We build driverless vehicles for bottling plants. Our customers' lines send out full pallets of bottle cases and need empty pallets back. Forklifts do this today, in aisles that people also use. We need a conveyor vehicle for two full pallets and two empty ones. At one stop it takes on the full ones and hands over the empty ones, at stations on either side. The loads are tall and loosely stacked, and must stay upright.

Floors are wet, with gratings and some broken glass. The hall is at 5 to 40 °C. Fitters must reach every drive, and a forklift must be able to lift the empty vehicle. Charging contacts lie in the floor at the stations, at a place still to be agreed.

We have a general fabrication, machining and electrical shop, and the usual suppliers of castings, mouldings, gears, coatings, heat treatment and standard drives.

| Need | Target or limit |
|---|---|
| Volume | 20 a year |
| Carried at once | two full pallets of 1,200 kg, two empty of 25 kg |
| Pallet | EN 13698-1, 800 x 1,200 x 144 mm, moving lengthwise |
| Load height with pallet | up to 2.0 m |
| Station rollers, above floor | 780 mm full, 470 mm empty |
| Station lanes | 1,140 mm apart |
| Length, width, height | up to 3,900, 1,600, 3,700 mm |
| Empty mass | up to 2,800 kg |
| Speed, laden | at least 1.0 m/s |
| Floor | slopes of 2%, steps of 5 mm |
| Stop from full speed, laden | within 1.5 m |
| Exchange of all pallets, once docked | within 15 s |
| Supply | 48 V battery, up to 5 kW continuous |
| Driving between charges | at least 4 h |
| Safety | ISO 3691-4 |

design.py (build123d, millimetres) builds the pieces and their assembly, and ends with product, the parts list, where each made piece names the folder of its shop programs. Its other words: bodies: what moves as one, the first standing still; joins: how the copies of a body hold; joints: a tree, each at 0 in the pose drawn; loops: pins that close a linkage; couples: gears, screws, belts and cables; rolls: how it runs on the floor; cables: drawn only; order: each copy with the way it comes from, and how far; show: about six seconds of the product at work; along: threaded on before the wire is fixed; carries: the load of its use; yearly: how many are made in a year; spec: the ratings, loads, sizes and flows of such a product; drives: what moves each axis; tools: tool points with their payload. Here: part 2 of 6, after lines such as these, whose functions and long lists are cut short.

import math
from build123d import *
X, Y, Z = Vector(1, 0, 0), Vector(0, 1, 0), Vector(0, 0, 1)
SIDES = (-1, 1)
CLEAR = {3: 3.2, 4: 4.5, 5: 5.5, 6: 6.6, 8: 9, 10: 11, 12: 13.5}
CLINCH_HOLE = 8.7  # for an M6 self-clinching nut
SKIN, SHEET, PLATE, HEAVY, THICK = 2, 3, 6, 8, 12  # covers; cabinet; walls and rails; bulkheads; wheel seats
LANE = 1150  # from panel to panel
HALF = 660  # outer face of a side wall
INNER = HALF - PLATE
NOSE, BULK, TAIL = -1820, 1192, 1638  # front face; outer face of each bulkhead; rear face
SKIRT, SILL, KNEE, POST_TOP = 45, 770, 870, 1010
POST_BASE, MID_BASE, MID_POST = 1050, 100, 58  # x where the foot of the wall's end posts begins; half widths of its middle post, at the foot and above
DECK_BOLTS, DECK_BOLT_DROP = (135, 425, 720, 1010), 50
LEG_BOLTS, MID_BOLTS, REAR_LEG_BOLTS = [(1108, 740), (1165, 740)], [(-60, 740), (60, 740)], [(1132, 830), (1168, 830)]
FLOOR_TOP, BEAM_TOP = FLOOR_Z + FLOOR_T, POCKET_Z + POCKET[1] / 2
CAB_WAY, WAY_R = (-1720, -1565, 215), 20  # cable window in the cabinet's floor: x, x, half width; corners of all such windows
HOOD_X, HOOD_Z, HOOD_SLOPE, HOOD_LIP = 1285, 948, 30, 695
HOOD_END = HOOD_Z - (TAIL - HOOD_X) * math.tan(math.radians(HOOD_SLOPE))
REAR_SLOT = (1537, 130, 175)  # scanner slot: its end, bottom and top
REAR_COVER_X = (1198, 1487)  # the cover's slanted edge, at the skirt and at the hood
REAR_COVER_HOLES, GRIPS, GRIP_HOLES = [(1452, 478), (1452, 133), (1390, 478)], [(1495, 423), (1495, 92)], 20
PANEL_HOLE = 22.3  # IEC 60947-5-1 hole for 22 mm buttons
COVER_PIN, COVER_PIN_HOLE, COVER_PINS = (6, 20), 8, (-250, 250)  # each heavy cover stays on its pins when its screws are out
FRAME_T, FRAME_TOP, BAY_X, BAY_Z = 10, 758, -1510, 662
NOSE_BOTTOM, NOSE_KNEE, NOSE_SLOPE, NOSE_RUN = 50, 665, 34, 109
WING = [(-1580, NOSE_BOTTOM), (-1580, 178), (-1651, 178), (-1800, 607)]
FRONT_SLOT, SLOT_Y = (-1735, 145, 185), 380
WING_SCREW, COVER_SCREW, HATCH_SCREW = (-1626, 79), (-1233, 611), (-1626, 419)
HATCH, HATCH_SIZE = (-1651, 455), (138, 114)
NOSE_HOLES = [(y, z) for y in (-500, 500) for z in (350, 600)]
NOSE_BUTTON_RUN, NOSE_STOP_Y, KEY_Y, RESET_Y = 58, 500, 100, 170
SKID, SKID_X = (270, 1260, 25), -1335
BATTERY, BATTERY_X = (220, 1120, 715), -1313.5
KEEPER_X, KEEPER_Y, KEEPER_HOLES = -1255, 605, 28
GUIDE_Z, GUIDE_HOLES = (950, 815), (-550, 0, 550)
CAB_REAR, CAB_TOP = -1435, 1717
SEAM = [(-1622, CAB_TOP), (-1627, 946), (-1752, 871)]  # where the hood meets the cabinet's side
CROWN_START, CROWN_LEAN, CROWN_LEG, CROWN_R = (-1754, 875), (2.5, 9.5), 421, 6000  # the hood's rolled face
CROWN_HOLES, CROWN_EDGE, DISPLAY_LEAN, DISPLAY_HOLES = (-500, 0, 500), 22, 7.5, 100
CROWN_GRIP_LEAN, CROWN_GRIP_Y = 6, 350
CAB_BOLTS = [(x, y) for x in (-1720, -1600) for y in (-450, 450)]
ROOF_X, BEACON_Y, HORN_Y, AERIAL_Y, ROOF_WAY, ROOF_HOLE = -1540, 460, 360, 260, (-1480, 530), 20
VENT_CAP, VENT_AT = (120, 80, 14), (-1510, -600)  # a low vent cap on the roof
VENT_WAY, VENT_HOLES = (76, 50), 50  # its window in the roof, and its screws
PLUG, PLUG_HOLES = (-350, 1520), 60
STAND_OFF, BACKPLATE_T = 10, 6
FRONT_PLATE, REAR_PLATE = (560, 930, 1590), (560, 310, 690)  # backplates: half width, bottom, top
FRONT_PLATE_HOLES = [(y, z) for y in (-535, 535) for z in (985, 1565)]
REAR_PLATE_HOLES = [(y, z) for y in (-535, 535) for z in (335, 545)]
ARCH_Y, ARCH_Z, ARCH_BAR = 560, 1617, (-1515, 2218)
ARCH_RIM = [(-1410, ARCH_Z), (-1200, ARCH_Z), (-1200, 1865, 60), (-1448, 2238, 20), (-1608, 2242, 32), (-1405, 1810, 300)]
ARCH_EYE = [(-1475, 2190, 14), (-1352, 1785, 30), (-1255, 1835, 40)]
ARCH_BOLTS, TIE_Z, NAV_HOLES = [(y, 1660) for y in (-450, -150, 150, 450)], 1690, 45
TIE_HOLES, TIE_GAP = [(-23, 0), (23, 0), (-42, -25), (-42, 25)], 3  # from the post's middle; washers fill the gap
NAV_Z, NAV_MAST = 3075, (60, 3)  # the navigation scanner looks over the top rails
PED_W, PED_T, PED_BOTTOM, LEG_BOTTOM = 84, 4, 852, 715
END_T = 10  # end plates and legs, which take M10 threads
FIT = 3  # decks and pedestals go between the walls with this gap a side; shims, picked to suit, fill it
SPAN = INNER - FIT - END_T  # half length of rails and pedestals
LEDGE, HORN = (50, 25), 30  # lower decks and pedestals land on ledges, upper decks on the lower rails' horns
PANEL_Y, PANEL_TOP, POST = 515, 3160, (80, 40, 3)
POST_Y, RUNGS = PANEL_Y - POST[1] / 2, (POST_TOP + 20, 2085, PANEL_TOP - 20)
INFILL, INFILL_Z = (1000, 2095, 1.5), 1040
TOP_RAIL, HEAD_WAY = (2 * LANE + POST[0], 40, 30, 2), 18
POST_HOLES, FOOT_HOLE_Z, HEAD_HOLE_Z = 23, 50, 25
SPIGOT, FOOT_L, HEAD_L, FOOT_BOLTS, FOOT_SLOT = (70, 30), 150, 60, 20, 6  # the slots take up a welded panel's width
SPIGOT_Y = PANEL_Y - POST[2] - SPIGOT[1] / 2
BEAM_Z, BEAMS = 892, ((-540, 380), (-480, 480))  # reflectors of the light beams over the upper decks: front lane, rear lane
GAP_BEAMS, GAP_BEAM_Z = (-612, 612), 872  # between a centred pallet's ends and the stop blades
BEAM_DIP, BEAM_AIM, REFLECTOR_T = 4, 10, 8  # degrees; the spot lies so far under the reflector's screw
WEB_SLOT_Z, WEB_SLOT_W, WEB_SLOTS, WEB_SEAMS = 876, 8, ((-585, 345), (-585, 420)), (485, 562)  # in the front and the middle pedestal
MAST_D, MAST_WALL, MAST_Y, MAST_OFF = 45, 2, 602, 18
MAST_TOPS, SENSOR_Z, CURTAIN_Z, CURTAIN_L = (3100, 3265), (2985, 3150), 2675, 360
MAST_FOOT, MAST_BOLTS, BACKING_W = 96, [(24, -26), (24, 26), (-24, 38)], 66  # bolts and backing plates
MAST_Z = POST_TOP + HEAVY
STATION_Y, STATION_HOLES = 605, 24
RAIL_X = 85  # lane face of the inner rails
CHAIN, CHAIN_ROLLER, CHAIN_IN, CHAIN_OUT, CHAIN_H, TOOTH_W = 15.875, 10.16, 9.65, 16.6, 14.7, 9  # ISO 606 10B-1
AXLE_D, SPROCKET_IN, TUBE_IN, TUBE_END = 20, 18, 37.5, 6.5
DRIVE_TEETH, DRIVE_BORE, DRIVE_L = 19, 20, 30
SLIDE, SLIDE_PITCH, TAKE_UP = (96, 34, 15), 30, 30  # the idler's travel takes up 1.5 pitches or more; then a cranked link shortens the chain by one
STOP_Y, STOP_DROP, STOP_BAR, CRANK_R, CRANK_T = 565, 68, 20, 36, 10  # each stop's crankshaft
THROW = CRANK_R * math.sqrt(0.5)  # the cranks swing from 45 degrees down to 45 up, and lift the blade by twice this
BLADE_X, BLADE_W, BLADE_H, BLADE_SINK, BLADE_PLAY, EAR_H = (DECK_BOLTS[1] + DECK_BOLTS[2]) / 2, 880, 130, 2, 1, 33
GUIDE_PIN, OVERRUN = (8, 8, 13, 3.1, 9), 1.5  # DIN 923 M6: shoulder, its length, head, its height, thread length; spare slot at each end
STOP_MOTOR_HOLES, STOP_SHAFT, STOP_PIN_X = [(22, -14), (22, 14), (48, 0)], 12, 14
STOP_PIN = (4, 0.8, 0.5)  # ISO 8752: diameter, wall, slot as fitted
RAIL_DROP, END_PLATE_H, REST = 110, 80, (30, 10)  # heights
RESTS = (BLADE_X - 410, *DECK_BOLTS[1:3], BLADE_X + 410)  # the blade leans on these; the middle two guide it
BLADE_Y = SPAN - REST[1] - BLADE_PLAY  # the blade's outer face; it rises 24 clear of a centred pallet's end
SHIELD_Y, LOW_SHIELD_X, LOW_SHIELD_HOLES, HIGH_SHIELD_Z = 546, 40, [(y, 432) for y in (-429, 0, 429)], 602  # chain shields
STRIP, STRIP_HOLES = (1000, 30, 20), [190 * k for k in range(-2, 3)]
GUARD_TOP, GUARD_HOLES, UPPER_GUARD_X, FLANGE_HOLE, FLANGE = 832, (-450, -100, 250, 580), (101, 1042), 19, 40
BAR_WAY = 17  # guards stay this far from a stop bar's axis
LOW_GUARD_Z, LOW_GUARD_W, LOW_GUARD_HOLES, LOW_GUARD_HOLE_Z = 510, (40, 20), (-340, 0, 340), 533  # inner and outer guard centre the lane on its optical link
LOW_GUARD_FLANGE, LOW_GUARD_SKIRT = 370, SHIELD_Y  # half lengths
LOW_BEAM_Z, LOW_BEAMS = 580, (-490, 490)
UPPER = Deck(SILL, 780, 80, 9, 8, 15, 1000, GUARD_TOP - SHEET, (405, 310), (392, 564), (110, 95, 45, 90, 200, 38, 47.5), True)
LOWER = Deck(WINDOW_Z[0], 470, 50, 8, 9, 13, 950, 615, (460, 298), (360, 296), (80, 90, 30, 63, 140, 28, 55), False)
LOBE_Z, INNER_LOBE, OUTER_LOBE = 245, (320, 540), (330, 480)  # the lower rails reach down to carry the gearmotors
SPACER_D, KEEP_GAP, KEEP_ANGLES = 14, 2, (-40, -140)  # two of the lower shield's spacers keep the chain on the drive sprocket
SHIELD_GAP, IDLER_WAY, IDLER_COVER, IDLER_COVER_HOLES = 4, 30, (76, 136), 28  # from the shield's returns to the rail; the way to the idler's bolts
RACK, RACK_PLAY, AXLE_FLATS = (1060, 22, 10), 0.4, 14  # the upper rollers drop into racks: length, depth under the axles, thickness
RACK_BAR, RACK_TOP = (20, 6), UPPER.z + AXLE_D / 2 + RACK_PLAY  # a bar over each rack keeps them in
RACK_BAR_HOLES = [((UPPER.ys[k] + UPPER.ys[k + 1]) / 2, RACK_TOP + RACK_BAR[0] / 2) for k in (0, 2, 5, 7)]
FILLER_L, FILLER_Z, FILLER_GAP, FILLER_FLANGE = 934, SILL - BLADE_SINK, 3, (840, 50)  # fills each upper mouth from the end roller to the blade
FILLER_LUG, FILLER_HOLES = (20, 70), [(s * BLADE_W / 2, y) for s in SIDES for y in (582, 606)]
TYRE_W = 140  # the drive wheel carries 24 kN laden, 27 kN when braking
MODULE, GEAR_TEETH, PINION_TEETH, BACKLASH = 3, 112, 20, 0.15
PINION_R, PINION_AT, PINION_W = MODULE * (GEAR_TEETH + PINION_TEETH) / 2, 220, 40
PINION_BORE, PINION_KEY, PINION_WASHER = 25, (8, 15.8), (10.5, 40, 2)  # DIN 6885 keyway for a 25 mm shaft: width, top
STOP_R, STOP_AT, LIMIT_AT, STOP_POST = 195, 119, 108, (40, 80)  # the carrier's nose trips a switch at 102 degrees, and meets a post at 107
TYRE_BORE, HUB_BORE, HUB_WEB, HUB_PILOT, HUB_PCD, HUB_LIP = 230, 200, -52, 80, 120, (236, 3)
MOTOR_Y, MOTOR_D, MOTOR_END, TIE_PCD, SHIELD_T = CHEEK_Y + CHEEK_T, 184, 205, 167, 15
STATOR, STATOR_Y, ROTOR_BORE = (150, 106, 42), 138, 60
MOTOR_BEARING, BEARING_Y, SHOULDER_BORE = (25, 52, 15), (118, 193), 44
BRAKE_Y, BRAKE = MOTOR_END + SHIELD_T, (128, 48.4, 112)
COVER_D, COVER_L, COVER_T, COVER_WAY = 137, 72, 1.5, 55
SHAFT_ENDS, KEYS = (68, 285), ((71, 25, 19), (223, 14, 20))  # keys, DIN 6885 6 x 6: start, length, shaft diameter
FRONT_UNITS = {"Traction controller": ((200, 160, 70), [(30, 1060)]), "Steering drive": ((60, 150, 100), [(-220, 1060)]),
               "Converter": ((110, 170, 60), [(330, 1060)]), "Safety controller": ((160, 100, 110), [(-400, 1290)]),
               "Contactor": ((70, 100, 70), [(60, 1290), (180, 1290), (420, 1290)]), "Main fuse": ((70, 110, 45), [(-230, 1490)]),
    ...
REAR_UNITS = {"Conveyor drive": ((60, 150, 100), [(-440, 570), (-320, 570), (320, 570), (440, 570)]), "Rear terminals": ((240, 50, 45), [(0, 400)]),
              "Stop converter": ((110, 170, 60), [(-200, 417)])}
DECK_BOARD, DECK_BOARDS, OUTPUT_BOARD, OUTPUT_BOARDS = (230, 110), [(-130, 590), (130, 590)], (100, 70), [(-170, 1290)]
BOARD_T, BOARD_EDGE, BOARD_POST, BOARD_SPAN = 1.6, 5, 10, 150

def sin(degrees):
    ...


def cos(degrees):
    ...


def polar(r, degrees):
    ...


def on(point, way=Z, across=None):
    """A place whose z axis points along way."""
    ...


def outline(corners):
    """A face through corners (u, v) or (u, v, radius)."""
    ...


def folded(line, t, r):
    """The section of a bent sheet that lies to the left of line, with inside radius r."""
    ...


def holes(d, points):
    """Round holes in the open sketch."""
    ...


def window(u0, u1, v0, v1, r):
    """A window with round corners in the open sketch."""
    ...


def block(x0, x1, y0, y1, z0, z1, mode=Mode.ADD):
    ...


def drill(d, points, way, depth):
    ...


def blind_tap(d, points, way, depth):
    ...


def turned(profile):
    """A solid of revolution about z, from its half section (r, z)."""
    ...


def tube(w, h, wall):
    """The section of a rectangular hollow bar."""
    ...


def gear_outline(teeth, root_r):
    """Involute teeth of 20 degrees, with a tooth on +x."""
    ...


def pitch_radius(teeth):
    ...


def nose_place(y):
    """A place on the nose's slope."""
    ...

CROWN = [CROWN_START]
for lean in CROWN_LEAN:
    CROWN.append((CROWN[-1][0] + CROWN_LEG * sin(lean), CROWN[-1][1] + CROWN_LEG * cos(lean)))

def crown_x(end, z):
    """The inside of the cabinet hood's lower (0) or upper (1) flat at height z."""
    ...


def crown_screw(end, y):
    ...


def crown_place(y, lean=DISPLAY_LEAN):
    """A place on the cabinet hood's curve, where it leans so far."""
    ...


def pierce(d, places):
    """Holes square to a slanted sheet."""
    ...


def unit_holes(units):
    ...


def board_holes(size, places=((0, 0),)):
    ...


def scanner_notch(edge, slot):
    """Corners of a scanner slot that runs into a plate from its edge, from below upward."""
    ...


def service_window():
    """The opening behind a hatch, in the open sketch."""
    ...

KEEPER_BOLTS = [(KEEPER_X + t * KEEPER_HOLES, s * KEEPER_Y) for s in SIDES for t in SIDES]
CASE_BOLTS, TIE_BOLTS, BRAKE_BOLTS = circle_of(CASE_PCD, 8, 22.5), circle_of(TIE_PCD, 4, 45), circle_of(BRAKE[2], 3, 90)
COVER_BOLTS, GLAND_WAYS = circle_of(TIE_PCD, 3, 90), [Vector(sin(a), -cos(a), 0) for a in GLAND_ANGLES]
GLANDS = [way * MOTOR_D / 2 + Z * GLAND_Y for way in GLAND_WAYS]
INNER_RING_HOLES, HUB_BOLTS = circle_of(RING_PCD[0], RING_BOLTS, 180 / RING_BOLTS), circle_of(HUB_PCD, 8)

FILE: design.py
KEY_W, KEY_TOP = 6, 12.8  # DIN 6885 keyway for a 20 mm shaft
PINION_TIP = MODULE * (PINION_TEETH / 2 + 1)
PINION_PROFILE = [(PINION_BORE / 2, 0), (PINION_TIP, 0), (PINION_TIP, PINION_W), (PINION_BORE / 2 + 0.8, PINION_W), (PINION_BORE / 2, PINION_W - 0.8)]


def make_steering_pinion():
    with BuildPart() as pinion:
        with BuildSketch():
            add(gear_outline(PINION_TEETH, 1.4))
            Rectangle(*PINION_KEY[::-1], align=(Align.MIN, Align.CENTER), mode=Mode.SUBTRACT)
        extrude(amount=PINION_W)
        add(turned([(r + (r == PINION_TIP), z) for r, z in PINION_PROFILE]), mode=Mode.INTERSECT)
    return pinion.part


POST_THREAD = 22


def make_steering_stop():
    with BuildPart() as post:
        Cylinder(STOP_POST[0] / 2, STOP_POST[1], align=(Align.CENTER, Align.CENTER, Align.MAX))
        blind_tap(12, [(0, 0, 0)], -Z, POST_THREAD)
    return post.part


HUB_R = TYRE_BORE / 2 + 0.045  # ground for a press fit in the tyre's band
HUB_PROFILE = [(HUB_PILOT / 2, -TYRE_W / 2), (HUB_R - 1, -TYRE_W / 2), (HUB_R, 3 - TYRE_W / 2), (HUB_R, TYRE_W / 2), (HUB_LIP[0] / 2, TYRE_W / 2),
               (HUB_LIP[0] / 2, TYRE_W / 2 + HUB_LIP[1]), (HUB_BORE / 2 + 1, TYRE_W / 2 + HUB_LIP[1]), (HUB_BORE / 2, TYRE_W / 2 + HUB_LIP[1] - 1),
               (HUB_BORE / 2, HUB_WEB), (HUB_PILOT / 2 + 1, HUB_WEB), (HUB_PILOT / 2, HUB_WEB - 1)]


def make_wheel_hub():
    with BuildPart() as hub:
        add(turned(HUB_PROFILE))
        drill(CLEAR[12], [(x, y, HUB_WEB) for x, y in HUB_BOLTS], -Z, TYRE_W)
    return hub.part


SEAT_R, STATOR_R, SEAT_END = MOTOR_BEARING[1] / 2, STATOR[0] / 2 + 0.05, BEARING_Y[0] + MOTOR_BEARING[2]  # the stator has a bond gap
HOUSING_PROFILE = [(SHOULDER_BORE / 2, MOTOR_Y - 5), (49.2, MOTOR_Y - 5), (49.97, MOTOR_Y - 4.2), (49.97, MOTOR_Y), (MOTOR_D / 2, MOTOR_Y), (MOTOR_D / 2, MOTOR_END),
                   (STATOR_R + 1, MOTOR_END), (STATOR_R, MOTOR_END - 1), (STATOR_R, STATOR_Y), (STATOR_R - 3, STATOR_Y), (STATOR_R - 3, SEAT_END),
                   (SEAT_R + 0.8, SEAT_END), (SEAT_R, SEAT_END - 0.8), (SEAT_R, BEARING_Y[0]), (SHOULDER_BORE / 2, BEARING_Y[0])]


def make_motor_housing():
    with BuildPart() as housing:
        add(turned(HOUSING_PROFILE))
        drill(CLEAR[8], [(x, y, MOTOR_Y) for x, y in TIE_BOLTS], Z, MOTOR_END - MOTOR_Y)
        for at, way in zip(GLANDS, GLAND_WAYS):
            drill(20, [at], -way, 25)  # M20 x 1.5 for a cable gland
    return housing.part


SHIELD_SEAT = BEARING_Y[1] + MOTOR_BEARING[2] + 0.2  # the rear bearing floats by 0.2
SHIELD_PROFILE = [(SEAT_R + 0.8, BEARING_Y[1]), (34, BEARING_Y[1]), (34, MOTOR_END - 4), (STATOR_R - 0.8, MOTOR_END - 4), (STATOR_R - 0.03, MOTOR_END - 3.2),
                  (STATOR_R - 0.03, MOTOR_END), (MOTOR_D / 2, MOTOR_END), (MOTOR_D / 2, BRAKE_Y), (SHOULDER_BORE / 2, BRAKE_Y),
                  (SHOULDER_BORE / 2, SHIELD_SEAT), (SEAT_R, SHIELD_SEAT), (SEAT_R, BEARING_Y[1] + 0.8)]


def make_end_shield():
    with BuildPart() as shield:
        add(turned(SHIELD_PROFILE))
        drill(CLEAR[8], [(x, y, BRAKE_Y) for x, y in TIE_BOLTS], -Z, SHIELD_T)
        drill(6, [(x, y, BRAKE_Y) for x, y in BRAKE_BOLTS], -Z, SHIELD_T + 4)
        drill(5, [(x, y, BRAKE_Y) for x, y in COVER_BOLTS], -Z, SHIELD_T)
    return shield.part


JOURNAL, ROTOR_SEAT, ROTOR_Y, KEY_DEPTH = MOTOR_BEARING[0] / 2 + 0.005, ROTOR_BORE / 2 + 0.02, (STATOR_Y + 2, STATOR_Y + STATOR[2] - 2), 3.5
SHAFT_PROFILE = [(0, SHAFT_ENDS[0]), (8.7, SHAFT_ENDS[0]), (9.49, SHAFT_ENDS[0] + 0.8), (9.49, 104), (11.7, 104), (JOURNAL, 106), (JOURNAL, SEAT_END), (15.5, SEAT_END),
                 (15.5, ROTOR_Y[0] - 4), (32, ROTOR_Y[0] - 4), (32, ROTOR_Y[0]), (ROTOR_SEAT, ROTOR_Y[0]), (ROTOR_SEAT, ROTOR_Y[1]),
                 (ROTOR_BORE / 2 - 0.8, ROTOR_Y[1] + 2), (15.5, ROTOR_Y[1] + 2), (15.5, BEARING_Y[1]), (JOURNAL, BEARING_Y[1]), (JOURNAL, BRAKE_Y - 2), (11.7, BRAKE_Y),
                 (9.99, BRAKE_Y), (9.99, 242), (9.2, 244), (5.98, 244), (5.98, SHAFT_ENDS[1] - 0.8), (5.2, SHAFT_ENDS[1]), (0, SHAFT_ENDS[1])]


def make_rotor_shaft():
    with BuildPart() as shaft:
        add(turned(SHAFT_PROFILE))
        for start, length, d in KEYS:
            with BuildSketch(Plane.YZ.offset(d / 2 - KEY_DEPTH)):
                with Locations((0, start + length / 2)):
                    SlotOverall(length, KEY_W, rotation=90)
            extrude(amount=2 * KEY_DEPTH, mode=Mode.SUBTRACT)
    return shaft.part


COVER_BEND, COVER_HOLE, COVER_EYE = 3, 14, 14  # the tie screws' heads stand in the eyes, and bear on the end shield
COVER_LINE = [(0, 0), (COVER_D / 2, 0), (COVER_D / 2, COVER_L), (MOTOR_D / 2, COVER_L)]  # inside of the cup, from its bottom


def make_brake_cover():
    with BuildPart() as cover:
        with BuildSketch(Plane.XZ):
            add(folded(COVER_LINE[::-1], COVER_T, COVER_BEND))
        revolve(axis=Axis.Z)
        drill(COVER_EYE, [(x, y, COVER_L) for x, y in TIE_BOLTS], -Z, COVER_T)
        drill(CLEAR[5], [(x, -y, COVER_L) for x, y in COVER_BOLTS], -Z, COVER_T)
        drill(COVER_HOLE, [(0, COVER_D / 2 - 2, COVER_L - COVER_WAY)], Y, 6)
    return cover.part


# ======== Conveyors: a rail's lane face is x = 0, and its thickness lies away from the lane

def rail_holes(deck, motors):
    """Holes for the stops' motors or bushes."""
    holes(14 if motors else 12, [(s * STOP_Y, deck.stop_z) for s in SIDES])
    if motors:
        holes(CLEAR[6], [(s * (STOP_Y - u), deck.stop_z + v) for s in SIDES for u, v in STOP_MOTOR_HOLES])


def upper_rail(inner):
    with BuildPart() as rail:
        with BuildSketch(Plane.YZ) as web:
            add(outline([(-SPAN, UPPER.bottom), (SPAN, UPPER.bottom), (SPAN, UPPER.rail_top - PLATE - HEAVY), (-SPAN, UPPER.rail_top - PLATE - HEAVY)]))
            rail_holes(UPPER, inner)
            holes(6, RACK_BAR_HOLES)
            if not inner:
                holes(6, [(y, UPPER.strip_z) for y in STRIP_HOLES])
        extrude(amount=PLATE)
        with BuildSketch(Plane.XZ):
            add(folded([(FLANGE, UPPER.rail_top), (0, UPPER.rail_top), (0, UPPER.rail_top - PLATE - HEAVY - 1)], PLATE, HEAVY))
        extrude(amount=SPAN, both=True)
        drill(6, [(FLANGE_HOLE, -y if inner else y, UPPER.rail_top) for y in GUARD_HOLES], -Z, PLATE)
    return rail.part


def make_upper_inner_rail():
    return upper_rail(True)


def make_upper_outer_rail():
    return upper_rail(False)


def make_roller_rack():
    """With guards, chain strip and rack bars off, and the chain opened, an upper roller lifts straight out of its lane."""
    length, depth, t = RACK
    half, top, lead = (AXLE_FLATS + RACK_PLAY) / 2, RACK_TOP - UPPER.z, 1.5
    with BuildSketch() as seat:
        Circle(AXLE_D / 2)
        Rectangle(2 * half, AXLE_D, mode=Mode.INTERSECT)
        mouth = [(half, 0), (half, top - lead), (half + lead, top)]
        add(outline(mouth + [(-y, z) for y, z in mouth[::-1]]))
    with BuildPart() as rack:
        with BuildSketch(Plane.YZ):
            with Locations((0, RACK_TOP)):
                RectangleRounded(length, depth + top, 8, align=(Align.CENTER, Align.MAX))
            with Locations(*[(y, UPPER.z) for y in UPPER.ys]):
                add(seat.sketch, mode=Mode.SUBTRACT)
        extrude(amount=t)
    return rack.part


def make_rack_bar():
    with BuildPart() as bar:
        block(0, RACK_BAR[1], -RACK[0] / 2, RACK[0] / 2, RACK_TOP, RACK_TOP + RACK_BAR[0])
        drill(CLEAR[6], [(0, y, z) for y, z in RACK_BAR_HOLES], X, RACK_BAR[1])
    return bar.part


def drive_bolts(deck):
    return [(deck.drive[0] + s * deck.gearbox[5], deck.drive[1] + t * deck.gearbox[5]) for s in SIDES for t in SIDES]


KEEP_R = pitch_radius(DRIVE_TEETH) + CHAIN_H / 2 + KEEP_GAP + SPACER_D / 2
SHIELD_SPACERS = LOW_SHIELD_HOLES + [(LOWER.drive[0] + u, LOWER.drive[1] + v) for u, v in (polar(KEEP_R, angle) for angle in KEEP_ANGLES)]
LOW_SLOT = (LOWER.idler[0], LOWER.idler[1] + SLIDE_PITCH + TAKE_UP / 2)  # the lower idler is pushed up, the upper one toward the middle
HIGH_SLOT, SLOT_L = (UPPER.idler[0] - TAKE_UP / 2, UPPER.idler[1]), TAKE_UP + 2 * SLIDE_PITCH


def lower_rail(inner):
    """The inner rail carries the lower deck's gearmotor and idler, the outer one the upper deck's.
    The upper deck's inner rail lands on the inner one's horns, its end plates on the outer one's."""
    driven, side = (LOWER, -1) if inner else (UPPER, 1)
    y0, y1 = sorted(side * y for y in (INNER_LOBE if inner else OUTER_LOBE))
    top, root = (UPPER.bottom, LOW_BEAMS[1] - HORN) if inner else (SILL - END_PLATE_H, SPAN - HORN)
    horn = [(SPAN, top)] if inner else [(SPAN, top - HORN - END_T), (SPAN + END_T, top - HORN), (SPAN + END_T, top)]
    horn += [(root, top, 3), (root, LOWER.rail_top, 10)]
    slot_y, slot_z = LOW_SLOT if inner else HIGH_SLOT
    with BuildPart() as rail:
        with BuildSketch(Plane.YZ):
            add(outline([(-SPAN, LOWER.bottom), (y0, LOWER.bottom, 10), (y0, LOBE_Z, 10), (y1, LOBE_Z, 10), (y1, LOWER.bottom, 10), (SPAN, LOWER.bottom),
                         *horn, *[(-y, *rest) for y, *rest in horn[::-1]]]))
            holes(CLEAR[10], [(y, LOWER.z) for y in LOWER.ys])
            rail_holes(LOWER, inner)
            holes(CLEAR[8], [(side * y, z) for y, z in drive_bolts(driven)])
            holes(32, [(side * driven.drive[0], driven.drive[1])])
            with Locations((side * slot_y, slot_z)):
                SlotCenterToCenter(SLOT_L, CLEAR[12], rotation=90 * inner, mode=Mode.SUBTRACT)
            holes(6, [(y, LOW_GUARD_HOLE_Z) for y in LOW_GUARD_HOLES])
            if inner:
                holes(18, LOW_CELLS)
                holes(6, [(y, LOWER.strip_z) for y in STRIP_HOLES] + [(-y, z) for y, z in SHIELD_SPACERS])
            else:
                holes(4, LOW_TARGETS)
                holes(6, [(y, HIGH_SHIELD_Z) for y in LOW_GUARD_HOLES])
        extrude(amount=PLATE)
    return rail.part


def make_lower_inner_rail():
    return lower_rail(True)


def make_lower_outer_rail():
    return lower_rail(False)


def make_end_plate():
    with BuildPart() as plate:
        with BuildSketch(Plane.XZ):
            add(outline([(RAIL_X - PLATE, -END_PLATE_H), (UPPER.outer + PLATE, -END_PLATE_H), (UPPER.outer + PLATE, 0), (RAIL_X - PLATE, 0)]))
            holes(10, [(x, -DECK_BOLT_DROP) for x in DECK_BOLTS])
        extrude(amount=END_T)
    return plate.part


def make_deck_shim():  # its forks hang on the deck bolts
    fork, back = 40, 20
    with BuildPart() as shim:
        with BuildSketch(Plane.XZ):
            with Locations(((DECK_BOLTS[0] + DECK_BOLTS[-1]) / 2, 0)):
                Rectangle(DECK_BOLTS[-1] - DECK_BOLTS[0], back, align=(Align.CENTER, Align.MAX))
            with Locations(*[(x, -DECK_BOLT_DROP - back) for x in DECK_BOLTS]):
                RectangleRounded(fork, DECK_BOLT_DROP + back, 4, align=(Align.CENTER, Align.MIN))
                SlotCenterToCenter(2 * back, CLEAR[10], rotation=90, mode=Mode.SUBTRACT)
        extrude(amount=FIT)
    return shim.part


def make_idler_slide():
    with BuildPart() as slide:
        with BuildSketch():
            RectangleRounded(*SLIDE[:2], 6)
            holes(12, [(k * SLIDE_PITCH, 0) for k in (-1, 0, 1)])
        extrude(amount=SLIDE[2])
    return slide.part


def make_stop_rest():
    with BuildPart() as rest:
        with BuildSketch(Plane.XZ):
            RectangleRounded(REST[0], END_PLATE_H, 3, align=(Align.CENTER, Align.MAX))
            holes(CLEAR[10], [(0, -DECK_BOLT_DROP)])  # clears a deck bolt's tip
            holes(6, [(0, -STOP_DROP)])
        extrude(amount=REST[1])
    return rest.part


BAR_GAP, BAR_BORE, BAR_THREAD = 2, 26, 16


def stop_bar(deck):
    length = deck.length - 2 * BAR_GAP
    with BuildPart() as bar:
        block(0, length, -STOP_BAR / 2, STOP_BAR / 2, -STOP_BAR / 2, STOP_BAR / 2)
        drill(STOP_SHAFT, [(0, 0, 0)], X, BAR_BORE)
        with Locations(on((BAR_BORE, 0, 0), X)):
            Cone(STOP_SHAFT / 2, 0, 0.3 * STOP_SHAFT, align=(Align.CENTER, Align.CENTER, Align.MIN), mode=Mode.SUBTRACT)  # the drill's point
        drill(STOP_PIN[0], [(STOP_PIN_X, 0, STOP_BAR / 2)], -Z, STOP_BAR)
        blind_tap(8, [(length, 0, 0)], -X, BAR_THREAD)
    return bar.part


def make_upper_stop_bar():
    return stop_bar(UPPER)


def make_lower_stop_bar():
    return stop_bar(LOWER)


def make_stop_crank():
    with BuildPart() as crank:
        with BuildSketch(Plane.YZ):
            Circle(21)
            with Locations((THROW / 2, -THROW / 2)):
                SlotCenterToCenter(CRANK_R, 18, rotation=-45)
            Rectangle(STOP_BAR + 0.4, STOP_BAR + 0.4, mode=Mode.SUBTRACT)
            holes(6, [(THROW, -THROW)])
        extrude(amount=CRANK_T / 2, both=True)
    return crank.part


def make_stop_blade():
    """Its top edge is z = 0 and its outer face y = 0. The crank pins run in the forks of its two ears."""
    guide_z, ear_tip = BLADE_SINK - STOP_DROP, STOP_Y + 17 - BLADE_Y
    pin_z, web = guide_z - THROW, BLADE_W / 2 - PLATE - HEAVY - 2
    half = [(web, 0, 15), (web, pin_z - EAR_H / 2), (220, pin_z - EAR_H / 2), (190, -BLADE_H, 10)]
    with BuildPart() as blade:
        with BuildSketch(Plane.XZ):
            add(outline(half + [(-x, *rest) for x, *rest in half[::-1]]))
        extrude(amount=PLATE)
        with BuildSketch(Plane.XY.offset(pin_z - EAR_H / 2)):
            add(folded([(BLADE_W / 2, ear_tip), (BLADE_W / 2, 0), (-BLADE_W / 2, 0), (-BLADE_W / 2, ear_tip)], PLATE, HEAVY))
        extrude(amount=EAR_H)
        with BuildSketch(Plane.XZ):
            with Locations(*[(x - BLADE_X, guide_z - THROW) for x in RESTS[1:3]]):
                SlotCenterToCenter(2 * (THROW + OVERRUN), GUIDE_PIN[0] + 1, rotation=90)
        extrude(amount=PLATE, mode=Mode.SUBTRACT)
        with BuildSketch(Plane.YZ):
            with Locations((ear_tip, pin_z)):
                SlotCenterToCenter(2 * (STOP_Y + CRANK_R + OVERRUN - BLADE_Y - ear_tip), GUIDE_PIN[0] + 0.6)
        extrude(amount=BLADE_W / 2, both=True, mode=Mode.SUBTRACT)
    return blade.part


def make_filler_plate():
    """Roofs the stop's crankshaft, and leaves no nip at the end roller. Its flange carries a foot's weight; its ends run on beside the blade."""
    near = round(UPPER.ys[-1] + math.sqrt((UPPER.d / 2 + FILLER_GAP) ** 2 - (FILLER_Z - SHEET - UPPER.z) ** 2))
    far, (length, depth) = BLADE_Y - PLATE - FILLER_GAP, FILLER_FLANGE
    flat, tab = far - 3 * SHEET, length / 2 + 8
    half = [(FILLER_L / 2, near, 3), (FILLER_L / 2, SPAN - 5, 3), (tab, SPAN - 5, 3), (tab, flat)]
    with BuildPart() as filler:
        with BuildSketch(Plane.XY.offset(FILLER_Z - SHEET)):
            add(outline(half + [(-x, *rest) for x, *rest in half[::-1]]))
            holes(CLEAR[6], FILLER_HOLES)
        extrude(amount=SHEET)
        with BuildSketch(Plane.YZ):
            add(folded([(far, FILLER_Z - depth), (far, FILLER_Z), (flat, FILLER_Z)], SHEET, SHEET))
        extrude(amount=length / 2, both=True)
    return filler.part


def make_filler_lug():
    with BuildPart() as lug:
        with BuildSketch():
            with Locations((0, SPAN)):
                Rectangle(*FILLER_LUG, align=(Align.CENTER, Align.MAX))
            holes(6, [(0, y) for x, y in FILLER_HOLES if x > 0])
        extrude(amount=THICK)
    return lug.part


def chain_shield(deck, top, half, lower_edge):
    """A sheet that closes the side of a chain's run, notched for the rollers."""
    with BuildSketch() as shield:
        add(outline([*lower_edge, (half, top), (-half, top)]))
        with Locations(*[(y, top) for y in deck.ys]):
            SlotCenterToCenter(2 * (top - deck.z), deck.d + 8, rotation=90, mode=Mode.SUBTRACT)
    return shield.sketch


IDLER_COVER_SCREWS = [(LOW_SLOT[0] + s * IDLER_COVER_HOLES, LOW_SLOT[1]) for s in SIDES]


def make_lower_chain_shield():
    """A return at each end reaches the rail, and rises under the guard, so the chain runs in a closed case."""
    top, far, near, flat, tip = LOWER.z + 10, LOWER.bottom, BEAM_TOP + SHIELD_GAP, SHIELD_Y - 2 * SKIN, SHIELD_GAP - LOW_SHIELD_X
    with BuildPart() as shield:
        with BuildSketch(Plane.YZ):
            add(chain_shield(LOWER, top, flat, [(-flat, far), (-400, far, 40), (230, 305, 40), (300, near, 40), (flat, near)]))
            holes(CLEAR[6], SHIELD_SPACERS)
            holes(56, [LOWER.drive])  # the sprocket's hub
            holes(CLINCH_HOLE, IDLER_COVER_SCREWS)
            with Locations(LOW_SLOT):
                SlotCenterToCenter(SLOT_L, IDLER_WAY, rotation=90, mode=Mode.SUBTRACT)
        extrude(amount=SKIN)
        for s, bottom in zip(SIDES, (far, near)):
            with BuildSketch(Plane.XY.offset(bottom)):
                add(folded([(SKIN, s * (flat - 1)), (SKIN, s * SHIELD_Y), (tip, s * SHIELD_Y)][::s], SKIN, SKIN))
            extrude(amount=top - bottom, dir=Z)
            block(tip, -2 * SKIN, s * (SHIELD_Y - SKIN), s * SHIELD_Y, top, LOW_GUARD_Z - SKIN)
    return shield.part


def make_idler_cover():
    with BuildPart() as cover:
        with BuildSketch(Plane.YZ):
            with Locations(LOW_SLOT):
                RectangleRounded(*IDLER_COVER, 8)
            holes(CLEAR[6], IDLER_COVER_SCREWS)
        extrude(amount=SKIN)
    return cover.part


def make_upper_chain_shield():
    """Each end follows its end roller as far as the stop bar, and runs on under that; the outer guard closes the rest."""
    near, under, tip = STOP_Y - BAR_WAY, UPPER.stop_z - BAR_WAY, UPPER.stop_z + BAR_WAY - 3
    end = [(SPAN - 2, HIGH_SHIELD_Z - 12, 5), (SPAN - 2, under, 3), (near, under, 3), (near, tip), (UPPER.ys[-1], tip)]
    with BuildPart() as shield:
        with BuildSketch(Plane.YZ):
            add(chain_shield(UPPER, SILL - 4, UPPER.ys[-1], [(-y, *rest) for y, *rest in end[::-1]] + end))
            holes(CLEAR[6], [(y, HIGH_SHIELD_Z) for y in LOW_GUARD_HOLES] + RACK_BAR_HOLES)  # a key reaches the rack bar's screws through the upper row
        extrude(amount=SKIN)
    return shield.part


def make_chain_strip():  # holds the chain down on the sprockets
    with BuildPart() as strip:
        block(0, STRIP[1], -STRIP[0] / 2, STRIP[0] / 2, -STRIP[2] / 2, STRIP[2] / 2)
        drill(CLEAR[6], [(0, y, 0) for y in STRIP_HOLES], X, STRIP[1])
    return strip.part


def upper_guard(hole, width, side, apron=()):
    """Side guide and chain guard: its scalloped skirt is x = 0, its ledge runs toward +x. An apron may hang from each end of the skirt."""
    with BuildPart() as guard:
        with BuildSketch(Plane.XZ):
            add(folded([(width, GUARD_TOP), (0, GUARD_TOP), (0, SILL - 2)], SHEET, SHEET))
        extrude(amount=SPAN - 2, both=True)
        if apron:
            with BuildSketch(Plane.YZ):
                add(outline(apron))
                mirror(about=Plane.YZ)
            extrude(amount=SHEET)
        drill(UPPER.d + 8, [(0, y, UPPER.z) for y in UPPER.ys], X, SHEET)
        drill(CLEAR[6], [(hole, side * y, GUARD_TOP) for y in GUARD_HOLES], -Z, SHEET)
    return guard.part


def make_inner_guard():
    return upper_guard(UPPER_GUARD_X[0] - RAIL_X + FLANGE_HOLE, UPPER_GUARD_X[0] - PED_W / 2 - 2, -1)


def make_outer_guard():
    """Its aprons keep fingers from the chain's nip on the end sprockets."""
    near, far, over, under = UPPER.ys[-1] + UPPER.d / 2 + 3, STOP_Y + BAR_WAY, UPPER.stop_z + BAR_WAY, UPPER.stop_z - BAR_WAY + 3
    top = GUARD_TOP - 4 * SHEET
    apron = [(UPPER.ys[-1], top), (UPPER.ys[-1], UPPER.z), (near, UPPER.z), (near, over, 2), (far, over, 3), (far, under, 3), (SPAN - 2, under, 3),
             (SPAN - 2, SILL + 3, 2), (INNER - 4, SILL + 3, 3), (INNER - 4, top, 3)]
    return upper_guard(UPPER.outer + FLANGE_HOLE - UPPER_GUARD_X[1], 72, 1, apron)


def lower_guard(width):
    """Side guide: a flange on the rail, a ledge and a scalloped skirt. The ledge ends in tapered tongues, which lead a pallet in."""
    top, bend, relief, tip = LOW_GUARD_HOLE_Z + 12, 2 * SKIN + 1, 3, SPAN - 3
    tongue = [(1, LOW_GUARD_FLANGE + relief), (width - bend, LOW_GUARD_FLANGE + relief), (width - bend, LOW_GUARD_SKIRT + relief),
              (width, LOW_GUARD_SKIRT + relief), (5, tip, 1.5), (1, tip, 1.5)]
    with BuildPart() as guard:
        with BuildSketch(Plane.XZ):
            add(folded([(0, top), (0, LOW_GUARD_Z), (width - SKIN, LOW_GUARD_Z), (width - SKIN, LOWER.z + 12)], SKIN, SKIN))
        extrude(amount=LOW_GUARD_SKIRT, both=True)
        for s in SIDES:
            block(0, bend, s * LOW_GUARD_FLANGE, s * SPAN, LOW_GUARD_Z, top, Mode.SUBTRACT)
        with BuildSketch(Plane.XY.offset(LOW_GUARD_Z)):
            add(outline(tongue))
            mirror(about=Plane.XZ)
        extrude(amount=SKIN)
        drill(LOWER.d + 8, [(width - SKIN, y, LOWER.z) for y in LOWER.ys], X, SKIN)
        drill(CLEAR[6], [(0, y, LOW_GUARD_HOLE_Z) for y in LOW_GUARD_HOLES], X, SKIN)
    return guard.part


def make_lower_guard():
    return lower_guard(LOW_GUARD_W[0])


def make_lower_outer_guard():
    return lower_guard(LOW_GUARD_W[1])


# ======== Pedestals, panels and masts

MAST_FEET = [Location((-LANE, s * MAST_Y, POST_TOP), (0, 0, 90 + 90 * s)) for s in SIDES]


def beams(lane):
    """(y, z) of the reflectors beside a lane's upper deck."""
    return [(y, BEAM_Z) for y in BEAMS[lane]] + [(y, GAP_BEAM_Z) for y in GAP_BEAMS]


def cells_for(reflectors, width):
    return [(y, round(z - BEAM_AIM + (width - REFLECTOR_T) * sin(BEAM_DIP) / cos(BEAM_DIP))) for y, z in reflectors]


LOW_TARGETS = [(y, LOW_BEAM_Z) for y in LOW_BEAMS + GAP_BEAMS]
LOW_CELLS, HIGH_CELLS = cells_for(LOW_TARGETS, LOWER.length), [cells_for(beams(lane), LANE - PED_W) for lane in range(2)]


def pedestal(cells=(), top=()):
    """The top and the front web, top lists further holes (d, x, y)."""
    with BuildPart() as angle:
        with BuildSketch(Plane.XZ):
            add(folded([(PED_W / 2, POST_TOP), (-PED_W / 2, POST_TOP), (-PED_W / 2, PED_BOTTOM)], PED_T, PED_T))
        extrude(amount=SPAN, both=True)
        with BuildSketch(Plane.XY.offset(POST_TOP)):
            with GridLocations(2 * FOOT_BOLTS, 2 * SPIGOT_Y, 2, 2):
                SlotCenterToCenter(FOOT_SLOT, CLEAR[10], rotation=90)
        extrude(amount=-PED_T, mode=Mode.SUBTRACT)
        for y, z in cells:
            drill(18, [(-PED_W / 2, y, z)], X, PED_T)
        for d, x, y in top:
            drill(d, [(x, y, POST_TOP)], -Z, PED_T)
    return angle.part


def make_front_pedestal():
    return pedestal(top=[(d, -s * x, s * (MAST_Y - y)) for s in SIDES for d, x, y in [(20, -MAST_OFF, 0), *[(CLEAR[8], *p) for p in MAST_BOLTS]]])


def make_middle_pedestal():
    return pedestal(HIGH_CELLS[0], [(d, x, s * STATION_Y) for s in SIDES for d, x in ((CLEAR[5], -STATION_HOLES), (16, 0), (CLEAR[5], STATION_HOLES))])


def make_rear_pedestal():
    return pedestal(HIGH_CELLS[1])


def pedestal_web(lane=None):
    """The rear web is welded in, as the channel is too deep for the brake. Where it faces a lane, it carries the reflectors."""
    with BuildPart() as web:
        with BuildSketch(Plane.YZ):
            add(outline([(-SPAN, PED_BOTTOM), (SPAN, PED_BOTTOM), (SPAN, POST_TOP - PED_T), (-SPAN, POST_TOP - PED_T)]))
            if lane is not None:
                holes(4, beams(lane))
                half = WEB_SLOT_W / 2
                window(*WEB_SLOTS[lane], WEB_SLOT_Z - half, WEB_SLOT_Z + half, 3)
                window(WEB_SEAMS[lane] - half, WEB_SEAMS[lane] + half, WEB_SLOT_Z - half, POST_TOP - 20, 3)
        extrude(amount=PED_T)
    return web.part


def make_front_pedestal_web():
    return pedestal_web(0)


def make_middle_pedestal_web():
    return pedestal_web(1)


def make_rear_pedestal_web():
    return pedestal_web()


def outer_leg(t, hole):
    near, far = UPPER.outer + PLATE + 2, BULK - HEAVY - 1
    with BuildPart() as leg:
        with BuildSketch(Plane.XZ):
            add(outline([(near, LEG_BOTTOM), (far, LEG_BOTTOM), (far, PED_BOTTOM), (BULK, PED_BOTTOM), (BULK, POST_TOP, 8), (BULK - PED_W, POST_TOP, 8),
                         (BULK - PED_W, KNEE), (near, KNEE - 12)]))
            holes(hole, LEG_BOLTS + REAR_LEG_BOLTS)
        extrude(amount=t)
    return leg.part


def middle_leg(t, hole):
    half = [(RAIL_X - PLATE - 1, LEG_BOTTOM), (RAIL_X - PLATE - 1, PED_BOTTOM - 4), (MID_POST - 2, KNEE - 2), (MID_POST - 2, POST_TOP, 3)]
    with BuildPart() as leg:
        with BuildSketch(Plane.XZ):
            add(outline(half + [(-x, *rest) for x, *rest in half[::-1]]))
            holes(hole, MID_BOLTS)
        extrude(amount=t)
    return leg.part


def make_outer_leg():
    return outer_leg(END_T, 10)


def make_middle_leg():
    return middle_leg(END_T, 10)


def make_outer_leg_shim():
    return outer_leg(FIT, CLEAR[12])


def make_middle_leg_shim():
    return middle_leg(FIT, CLEAR[12])


SPIGOT_THREAD, POST_L = 20, PANEL_TOP - POST_TOP


def spigot(length, side_z, bolts):
    with BuildPart() as bar:
        Box(*SPIGOT, length, align=(Align.CENTER, Align.CENTER, Align.MIN))
        drill(8, [(s * POST_HOLES, -SPIGOT[1] / 2, side_z) for s in SIDES], Y, SPIGOT[1])
        blind_tap(10, [(x, 0, 0) for x in bolts], Z, SPIGOT_THREAD)
    return bar.part


def make_foot_spigot():
    return spigot(FOOT_L, FOOT_HOLE_Z, (-FOOT_BOLTS, FOOT_BOLTS))


def make_head_spigot():
    return spigot(HEAD_L, HEAD_HOLE_Z, (0,))


def make_spigot_backing():  # carries a panel's moment out to the pedestal's webs
    with BuildPart() as backing:
        with BuildSketch():
            RectangleRounded(BACKING_W, 70, 4)
            holes(CLEAR[10], [(s * FOOT_BOLTS, 0) for s in SIDES])
        extrude(amount=HEAVY)
    return backing.part


def make_panel_post():
    with BuildPart() as upright:
        with BuildSketch():
            add(tube(*POST))
        extrude(amount=POST_L)
        drill(CLEAR[8], [(s * POST_HOLES, -POST[1] / 2, z) for s in SIDES for z in (FOOT_HOLE_Z, POST_L - HEAD_HOLE_Z)], Y, POST[2])
    return upright.part


def make_tie_pad():  # gives the arch's screws their thread on the thin post
    with BuildPart() as pad:
        with BuildSketch(Plane.XZ):
            half = [(BACKING_W / 2, 18, 4), (-26, 18, 4), (-26, 38, 4), (-54, 38, 4)]
            add(outline(half + [(x, -z, r) for x, z, r in half[::-1]]))
            holes(6, TIE_HOLES)
        extrude(amount=HEAVY)
    return pad.part


RUNG, RUNG_L, VENT = (*POST[:2], 2), 2 * (PANEL_Y - POST[1]), 6.5


def make_panel_rung():
    with BuildPart() as rung:
        with BuildSketch(Plane.XZ):
            add(tube(*RUNG))
        extrude(amount=RUNG_L / 2, both=True)
        drill(VENT, [(0, 0, -RUNG[1] / 2)], Z, RUNG[2])  # vent
    return rung.part

def make_panel_infill():
    with BuildPart() as infill:
        with BuildSketch(Plane.YZ):
            RectangleRounded(*INFILL[:2], 3, align=(Align.CENTER, Align.MIN))
        extrude(amount=INFILL[2])
    return infill.part


def make_top_rail():
    with BuildPart() as rail:
        with BuildSketch(Plane.YZ):
            add(tube(*TOP_RAIL[1:]))
        extrude(amount=TOP_RAIL[0] / 2, both=True)
        drill(CLEAR[10], [(x, POST_Y - SPIGOT_Y, -TOP_RAIL[2] / 2) for x in (-LANE, 0, LANE)], Z, TOP_RAIL[3])
        drill(HEAD_WAY, [(x, POST_Y - SPIGOT_Y, TOP_RAIL[2] / 2) for x in (-LANE, 0, LANE)], -Z, TOP_RAIL[3])  # the screws drop through these
    return rail.part


MAST_HOLE = 12
MAST_WAYS = ([(SENSOR_Z[0], -Y)], [(SENSOR_Z[1], -Y), (CURTAIN_Z, -X)])  # cable holes: height and side


def mast(k):
    with BuildPart() as pole:
        with BuildSketch():
            Circle(MAST_D / 2)
            holes(MAST_D - 2 * MAST_WALL, [(0, 0)])
        extrude(amount=MAST_TOPS[k] - MAST_Z)
        for z, way in MAST_WAYS[k]:
            drill(MAST_HOLE, [(0, 0, z - MAST_Z)], way, MAST_D)
    return pole.part


def make_near_mast():
    return mast(0)


def make_far_mast():
    return mast(1)


def make_mast_foot():
    with BuildPart() as foot:
        with BuildSketch():
            RectangleRounded(MAST_FOOT, MAST_FOOT, 4)
            holes(20, [(-MAST_OFF, 0)])
            holes(CLEAR[8], MAST_BOLTS)
        extrude(amount=HEAVY)
    return foot.part


def make_mast_backing():  # under the pedestal's top, with the threads for the mast's foot
    with BuildPart() as backing:
        with BuildSketch():
            add(outline([(-BACKING_W / 2, -38, 4), (BACKING_W / 2, -38, 4), (BACKING_W / 2, 52, 4), (-BACKING_W / 2, 52, 4)]))
            holes(14, [(-MAST_OFF, 0)])
            holes(8, MAST_BOLTS)
        extrude(amount=HEAVY)
    return backing.part


def make_mast_gusset():
    with BuildPart() as gusset:
        with BuildSketch(Plane.YZ):
            add(outline([(-44, 0), (44, 0), (44, 280, 40), (10, 357, 10), (-44, 357, 10)]))
        extrude(amount=PLATE)
    return gusset.part


# ======== Cabinet, arch and battery bay

PLUG_WAY = 50
SHELL_NUTS = [*ARCH_BOLTS, *[(PLUG[0] + s * PLUG_HOLES, PLUG[1]) for s in SIDES], *[(y, GUIDE_Z[0]) for y in GUIDE_HOLES]]  # clinch nuts inside the rear wall


def make_cabinet_shell():
    front = crown_x(0, FRAME_TOP)
    with BuildPart() as shell:
        with BuildSketch(Plane.XY.offset(FRAME_TOP)):
            add(folded([(front, -HALF), (CAB_REAR, -HALF), (CAB_REAR, HALF), (front, HALF)], SHEET, SHEET))
        extrude(amount=CAB_TOP - FRAME_TOP)
        with BuildSketch(Plane.XZ):
            add(outline([*SEAM, (front, FRAME_TOP), (NOSE, FRAME_TOP), (NOSE, CAB_TOP)]))
        extrude(amount=HALF, both=True, mode=Mode.SUBTRACT)
        with BuildSketch(Plane.YZ.offset(CAB_REAR)):
            with Locations(*FRONT_PLATE_HOLES, *SHELL_NUTS):
                Circle(CLINCH_HOLE / 2)
            with Locations(PLUG):
                Circle(PLUG_WAY / 2 + 5)
        extrude(amount=-SHEET, mode=Mode.SUBTRACT)
    return shell.part


def cabinet_corners(z):
    """Clips a lid's rear corners."""
    with Locations(*[Location((CAB_REAR - SHEET, s * (HALF - SHEET), z), (0, 0, 45)) for s in SIDES]):
        Box(6, 6, 4 * SHEET, mode=Mode.SUBTRACT)


def make_cabinet_floor():
    top = CROWN_START[1] + 2 * CROWN_EDGE
    with BuildPart() as floor:
        with BuildSketch(Plane.XZ):
            add(folded([(crown_x(0, top), top), (crown_x(0, FRAME_TOP), FRAME_TOP), (CAB_REAR - SHEET, FRAME_TOP)], SHEET, SHEET))
        extrude(amount=HALF - SHEET, both=True)
        cabinet_corners(FRAME_TOP)
        with BuildSketch(Plane.XY.offset(FRAME_TOP)):
            x0, x1, y = CAB_WAY
            add(outline([(x0, -y, WAY_R), (x1, -y, WAY_R), (x1, y, WAY_R), (x0, y, WAY_R)]))
            with Locations(*CAB_BOLTS):
                Circle(CLEAR[10] / 2)
        extrude(amount=SHEET, mode=Mode.SUBTRACT)
        pierce(CLINCH_HOLE, [crown_screw(0, y) for y in CROWN_HOLES])
    return floor.part


def make_cabinet_roof():
    with BuildPart() as roof:
        with BuildSketch(Plane.XZ):
            add(folded([(CAB_REAR - SHEET, CAB_TOP), (crown_x(1, CAB_TOP), CAB_TOP), (crown_x(1, CAB_TOP - 48), CAB_TOP - 48)], SHEET, SHEET))
        extrude(amount=HALF - SHEET, both=True)
        cabinet_corners(CAB_TOP)
        drill(PANEL_HOLE, [(ROOF_X, y, CAB_TOP) for y in (BEACON_Y, HORN_Y, AERIAL_Y)], -Z, SHEET)
        drill(ROOF_HOLE, [(*ROOF_WAY, CAB_TOP)], -Z, SHEET)
        with BuildSketch(Plane(origin=(*VENT_AT, CAB_TOP))):
            RectangleRounded(*VENT_WAY, 5)
            with GridLocations(2 * VENT_HOLES, 0, 2, 1):
                Circle(CLEAR[4] / 2)
        extrude(amount=-SHEET, mode=Mode.SUBTRACT)
        pierce(CLINCH_HOLE, [crown_screw(1, y) for y in CROWN_HOLES])
        pierce(COVER_PIN_HOLE, [crown_screw(1, s * CROWN_GRIP_Y) for s in SIDES])
    return roof.part


def make_hood_skin():
    with BuildPart() as skin:
        with BuildSketch(Plane.XZ):
            add(folded(CROWN[::-1], SKIN, CROWN_R - SKIN))
        extrude(amount=HALF - SKIN, both=True)
        pierce(CLEAR[6], [crown_screw(end, y) for end in (0, 1) for y in CROWN_HOLES])
        pierce(CLEAR[5], [crown_place(s * DISPLAY_HOLES) for s in SIDES])
        pierce(30, [crown_place(0)])
        pierce(CLEAR[4], [crown_place(s * CROWN_GRIP_Y + t * GRIP_HOLES, CROWN_GRIP_LEAN) for s in SIDES for t in SIDES])
    return skin.part


def make_hood_cheek():
    with BuildPart() as cheek:
        with BuildSketch(Plane.XZ):
            add(outline([CROWN[0], (SEAM[1][0] - 3, SEAM[1][1] + 3), (SEAM[0][0] - 3, CAB_TOP - 1), (CROWN[2][0] + 4, CAB_TOP - 1), CROWN[2], (*CROWN[1], CROWN_R)]))
        extrude(amount=SKIN)
    return cheek.part


def backplate(size, fixings, units, board, boards):
    half, z0, z1 = size
    with BuildSketch() as plate:
        add(outline([(-half, z0, 8), (half, z0, 8), (half, z1, 8), (-half, z1, 8)]))
        holes(CLEAR[6], fixings)
        holes(4, unit_holes(units))
        holes(3, board_holes(board, boards))
    return plate.sketch


def make_front_backplate():
    with BuildPart() as plate:
        with BuildSketch(Plane.YZ):
            add(backplate(FRONT_PLATE, FRONT_PLATE_HOLES, FRONT_UNITS, OUTPUT_BOARD, OUTPUT_BOARDS))
            holes(PLUG_WAY, [PLUG])
        extrude(amount=BACKPLATE_T)
    return plate.part


def make_rear_backplate():
    with BuildPart() as plate:
        with BuildSketch(Plane.YZ):
            add(backplate(REAR_PLATE, REAR_PLATE_HOLES, REAR_UNITS, DECK_BOARD, DECK_BOARDS))
        extrude(amount=BACKPLATE_T)
    return plate.part


def circuit_board(size):
    with BuildPart() as board:
        with BuildSketch():
            Rectangle(*size)
            holes(CLEAR[3], board_holes(size))
        extrude(amount=BOARD_T)
    return board.part


def make_deck_board():
    return circuit_board(DECK_BOARD)


def make_output_board():
    return circuit_board(OUTPUT_BOARD)


def make_arch_cheek():
    with BuildPart() as cheek:
        with BuildSketch(Plane.XZ):
            add(outline(ARCH_RIM))
            add(outline(ARCH_EYE), mode=Mode.SUBTRACT)
        extrude(amount=HEAVY)
    return cheek.part


def make_arch_base():
    with BuildPart() as base:
        with BuildSketch(Plane.XZ):
            add(folded([(CAB_REAR, ARCH_Z + 70), (CAB_REAR, ARCH_Z), (ARCH_RIM[1][0], ARCH_Z)], PED_T, PED_T))
        extrude(amount=ARCH_Y - HEAVY, both=True)
        drill(CLEAR[6], [(CAB_REAR, y, z) for y, z in ARCH_BOLTS], X, PED_T)
    return base.part


NAV_MAST_L, NAV_WAY = NAV_Z - HEAVY - ARCH_BAR[1] - THICK, 24


def make_arch_bar():
    with BuildPart() as bar:
        with BuildSketch():
            Rectangle(120, 2 * (ARCH_Y - HEAVY))
            holes(NAV_WAY, [(0, 0)])
        extrude(amount=THICK)
    return bar.part


def make_scanner_mast():
    return sleeve(NAV_MAST[0] - 2 * NAV_MAST[1], NAV_MAST[0], 0, NAV_MAST_L)


def make_scanner_plate():
    with BuildPart() as plate:
        with BuildSketch():
            RectangleRounded(100, 120, 20)
            holes(CLEAR[8], [(0, s * NAV_HOLES) for s in SIDES])
            holes(NAV_WAY, [(0, 0)])
        extrude(amount=HEAVY)
    return plate.part


def make_arch_tie():
    with BuildPart() as tie:
        with BuildSketch(Plane.XZ):
            add(outline([(-1280, ARCH_Z + PED_T), (-1206, ARCH_Z + PED_T), (-1206, TIE_Z - 40, 8), (-1176, TIE_Z - 40, 6), (-1176, TIE_Z - 20, 6), (-1112, TIE_Z - 20, 6),
                         (-1112, TIE_Z + 20, 6), (-1176, TIE_Z + 20, 6), (-1176, TIE_Z + 40, 6), (-1220, TIE_Z + 40, 20)]))
            holes(CLEAR[6], [(x - LANE, TIE_Z + z) for x, z in TIE_HOLES])
        extrude(amount=PLATE)
    return tie.part


def make_battery_skid():
    """The battery is charged in place. To change it, a powered extractor trolley of 3 kN hooks its lifting eye and draws it out sideways."""
    with BuildPart() as skid:
        Box(*SKID, align=(Align.CENTER, Align.CENTER, Align.MIN))
        drill(CLEAR[10], [(x - SKID_X, y, 0) for x, y in KEEPER_BOLTS], Z, SKID[2])
    return skid.part


GUIDE, GUIDE_HEAD = (10, 1300, 30), 13.5


def make_battery_guide():
    with BuildPart() as guide:
        block(0, GUIDE[0], -GUIDE[1] / 2, GUIDE[1] / 2, -GUIDE[2] / 2, GUIDE[2] / 2)
        with Locations(*[on((GUIDE[0], y, 0), X) for y in GUIDE_HOLES]):
            CounterSinkHole(CLEAR[6] / 2, GUIDE_HEAD / 2, counter_sink_angle=90)
    return guide.part


def make_battery_keeper():
    face = BATTERY[1] / 2 + 1 - KEEPER_Y
    with BuildPart() as keeper:
        with BuildSketch(Plane.YZ):
            add(folded([(face, 110), (face, 0), (20, 0)], PLATE, HEAVY))
        extrude(amount=48, both=True)
        drill(CLEAR[10], [(s * KEEPER_HOLES, 0, 0) for s in SIDES], Z, PLATE)
    return keeper.part


# ======== Covers

NOSE_END = (NOSE + NOSE_RUN * sin(NOSE_SLOPE), NOSE_KNEE + NOSE_RUN * cos(NOSE_SLOPE))


def make_nose_cover():
    side, top, bend = HALF + SKIN, WING[-1][1], SKIN + SKIN
    with BuildPart() as nose:
        with BuildSketch(Plane.XY.offset(NOSE_BOTTOM)):
            add(folded([(WING[0][0], side), (NOSE, side), (NOSE, -side), (WING[0][0], -side)], SKIN, SKIN))
        extrude(amount=top - NOSE_BOTTOM)
        with BuildSketch(Plane.XZ):
            add(outline([*WING[1:], (WING[0][0], top)]))
        extrude(amount=side, both=True, mode=Mode.SUBTRACT)
        with BuildSketch(Plane.XZ):
            add(folded([NOSE_END, (NOSE, NOSE_KNEE), (NOSE, top)], SKIN, SKIN))
        extrude(amount=side - bend - 3, both=True)
        for s in SIDES:
            with BuildSketch(Plane.XZ.offset(s * SLOT_Y)):
                add(outline(scanner_notch(NOSE - 1, FRONT_SLOT)))
            extrude(amount=s * HALF, mode=Mode.SUBTRACT)
        drill(CLEAR[8], [(WING_SCREW[0], -side, WING_SCREW[1])], Y, 2 * side)
        drill(CLEAR[6], [(NOSE, y, z) for y, z in NOSE_HOLES], X, SKIN)
        pierce(PANEL_HOLE, [nose_place(y) for y in (-NOSE_STOP_Y, NOSE_STOP_Y, KEY_Y, RESET_Y)])
    return nose.part


def make_front_cover():
    with BuildPart() as cover:
        with BuildSketch(Plane.XZ):
            add(outline([(-BULK, SKIRT), (-BULK, BAY_Z), (BAY_X, BAY_Z), (BAY_X, FRAME_TOP), (NOSE_END[0] + 2, FRAME_TOP), (NOSE + 1, NOSE_KNEE),
                         (WING[2][0] + 1, WING[2][1] + 1), (WING[1][0] + 1, WING[1][1] + 1, 3), (WING[0][0] + 1, SKIRT)]))
            service_window()
            holes(CLEAR[8], [COVER_SCREW, HATCH_SCREW])
        extrude(amount=SKIN)
    return cover.part


def make_hatch():
    with BuildPart() as hatch:
        with BuildSketch(Plane.XZ):
            with Locations(HATCH):
                RectangleRounded(*HATCH_SIZE, 12)
            holes(CLEAR[8], [HATCH_SCREW])
        extrude(amount=SKIN)
    return hatch.part


def make_rear_cover():
    top = HOOD_Z - (REAR_COVER_X[1] - HOOD_X) * sin(HOOD_SLOPE) / cos(HOOD_SLOPE)
    with BuildPart() as cover:
        with BuildSketch(Plane.XZ):
            add(outline([(REAR_COVER_X[0], SKIRT), (TAIL, SKIRT), *scanner_notch(TAIL, REAR_SLOT), (TAIL, HOOD_END, 8), (REAR_COVER_X[1], top)]))
            holes(CLEAR[6], REAR_COVER_HOLES)
            holes(CLEAR[4], [(x, z + s * GRIP_HOLES) for x, z in GRIPS for s in SIDES])
        extrude(amount=SKIN)
    return cover.part
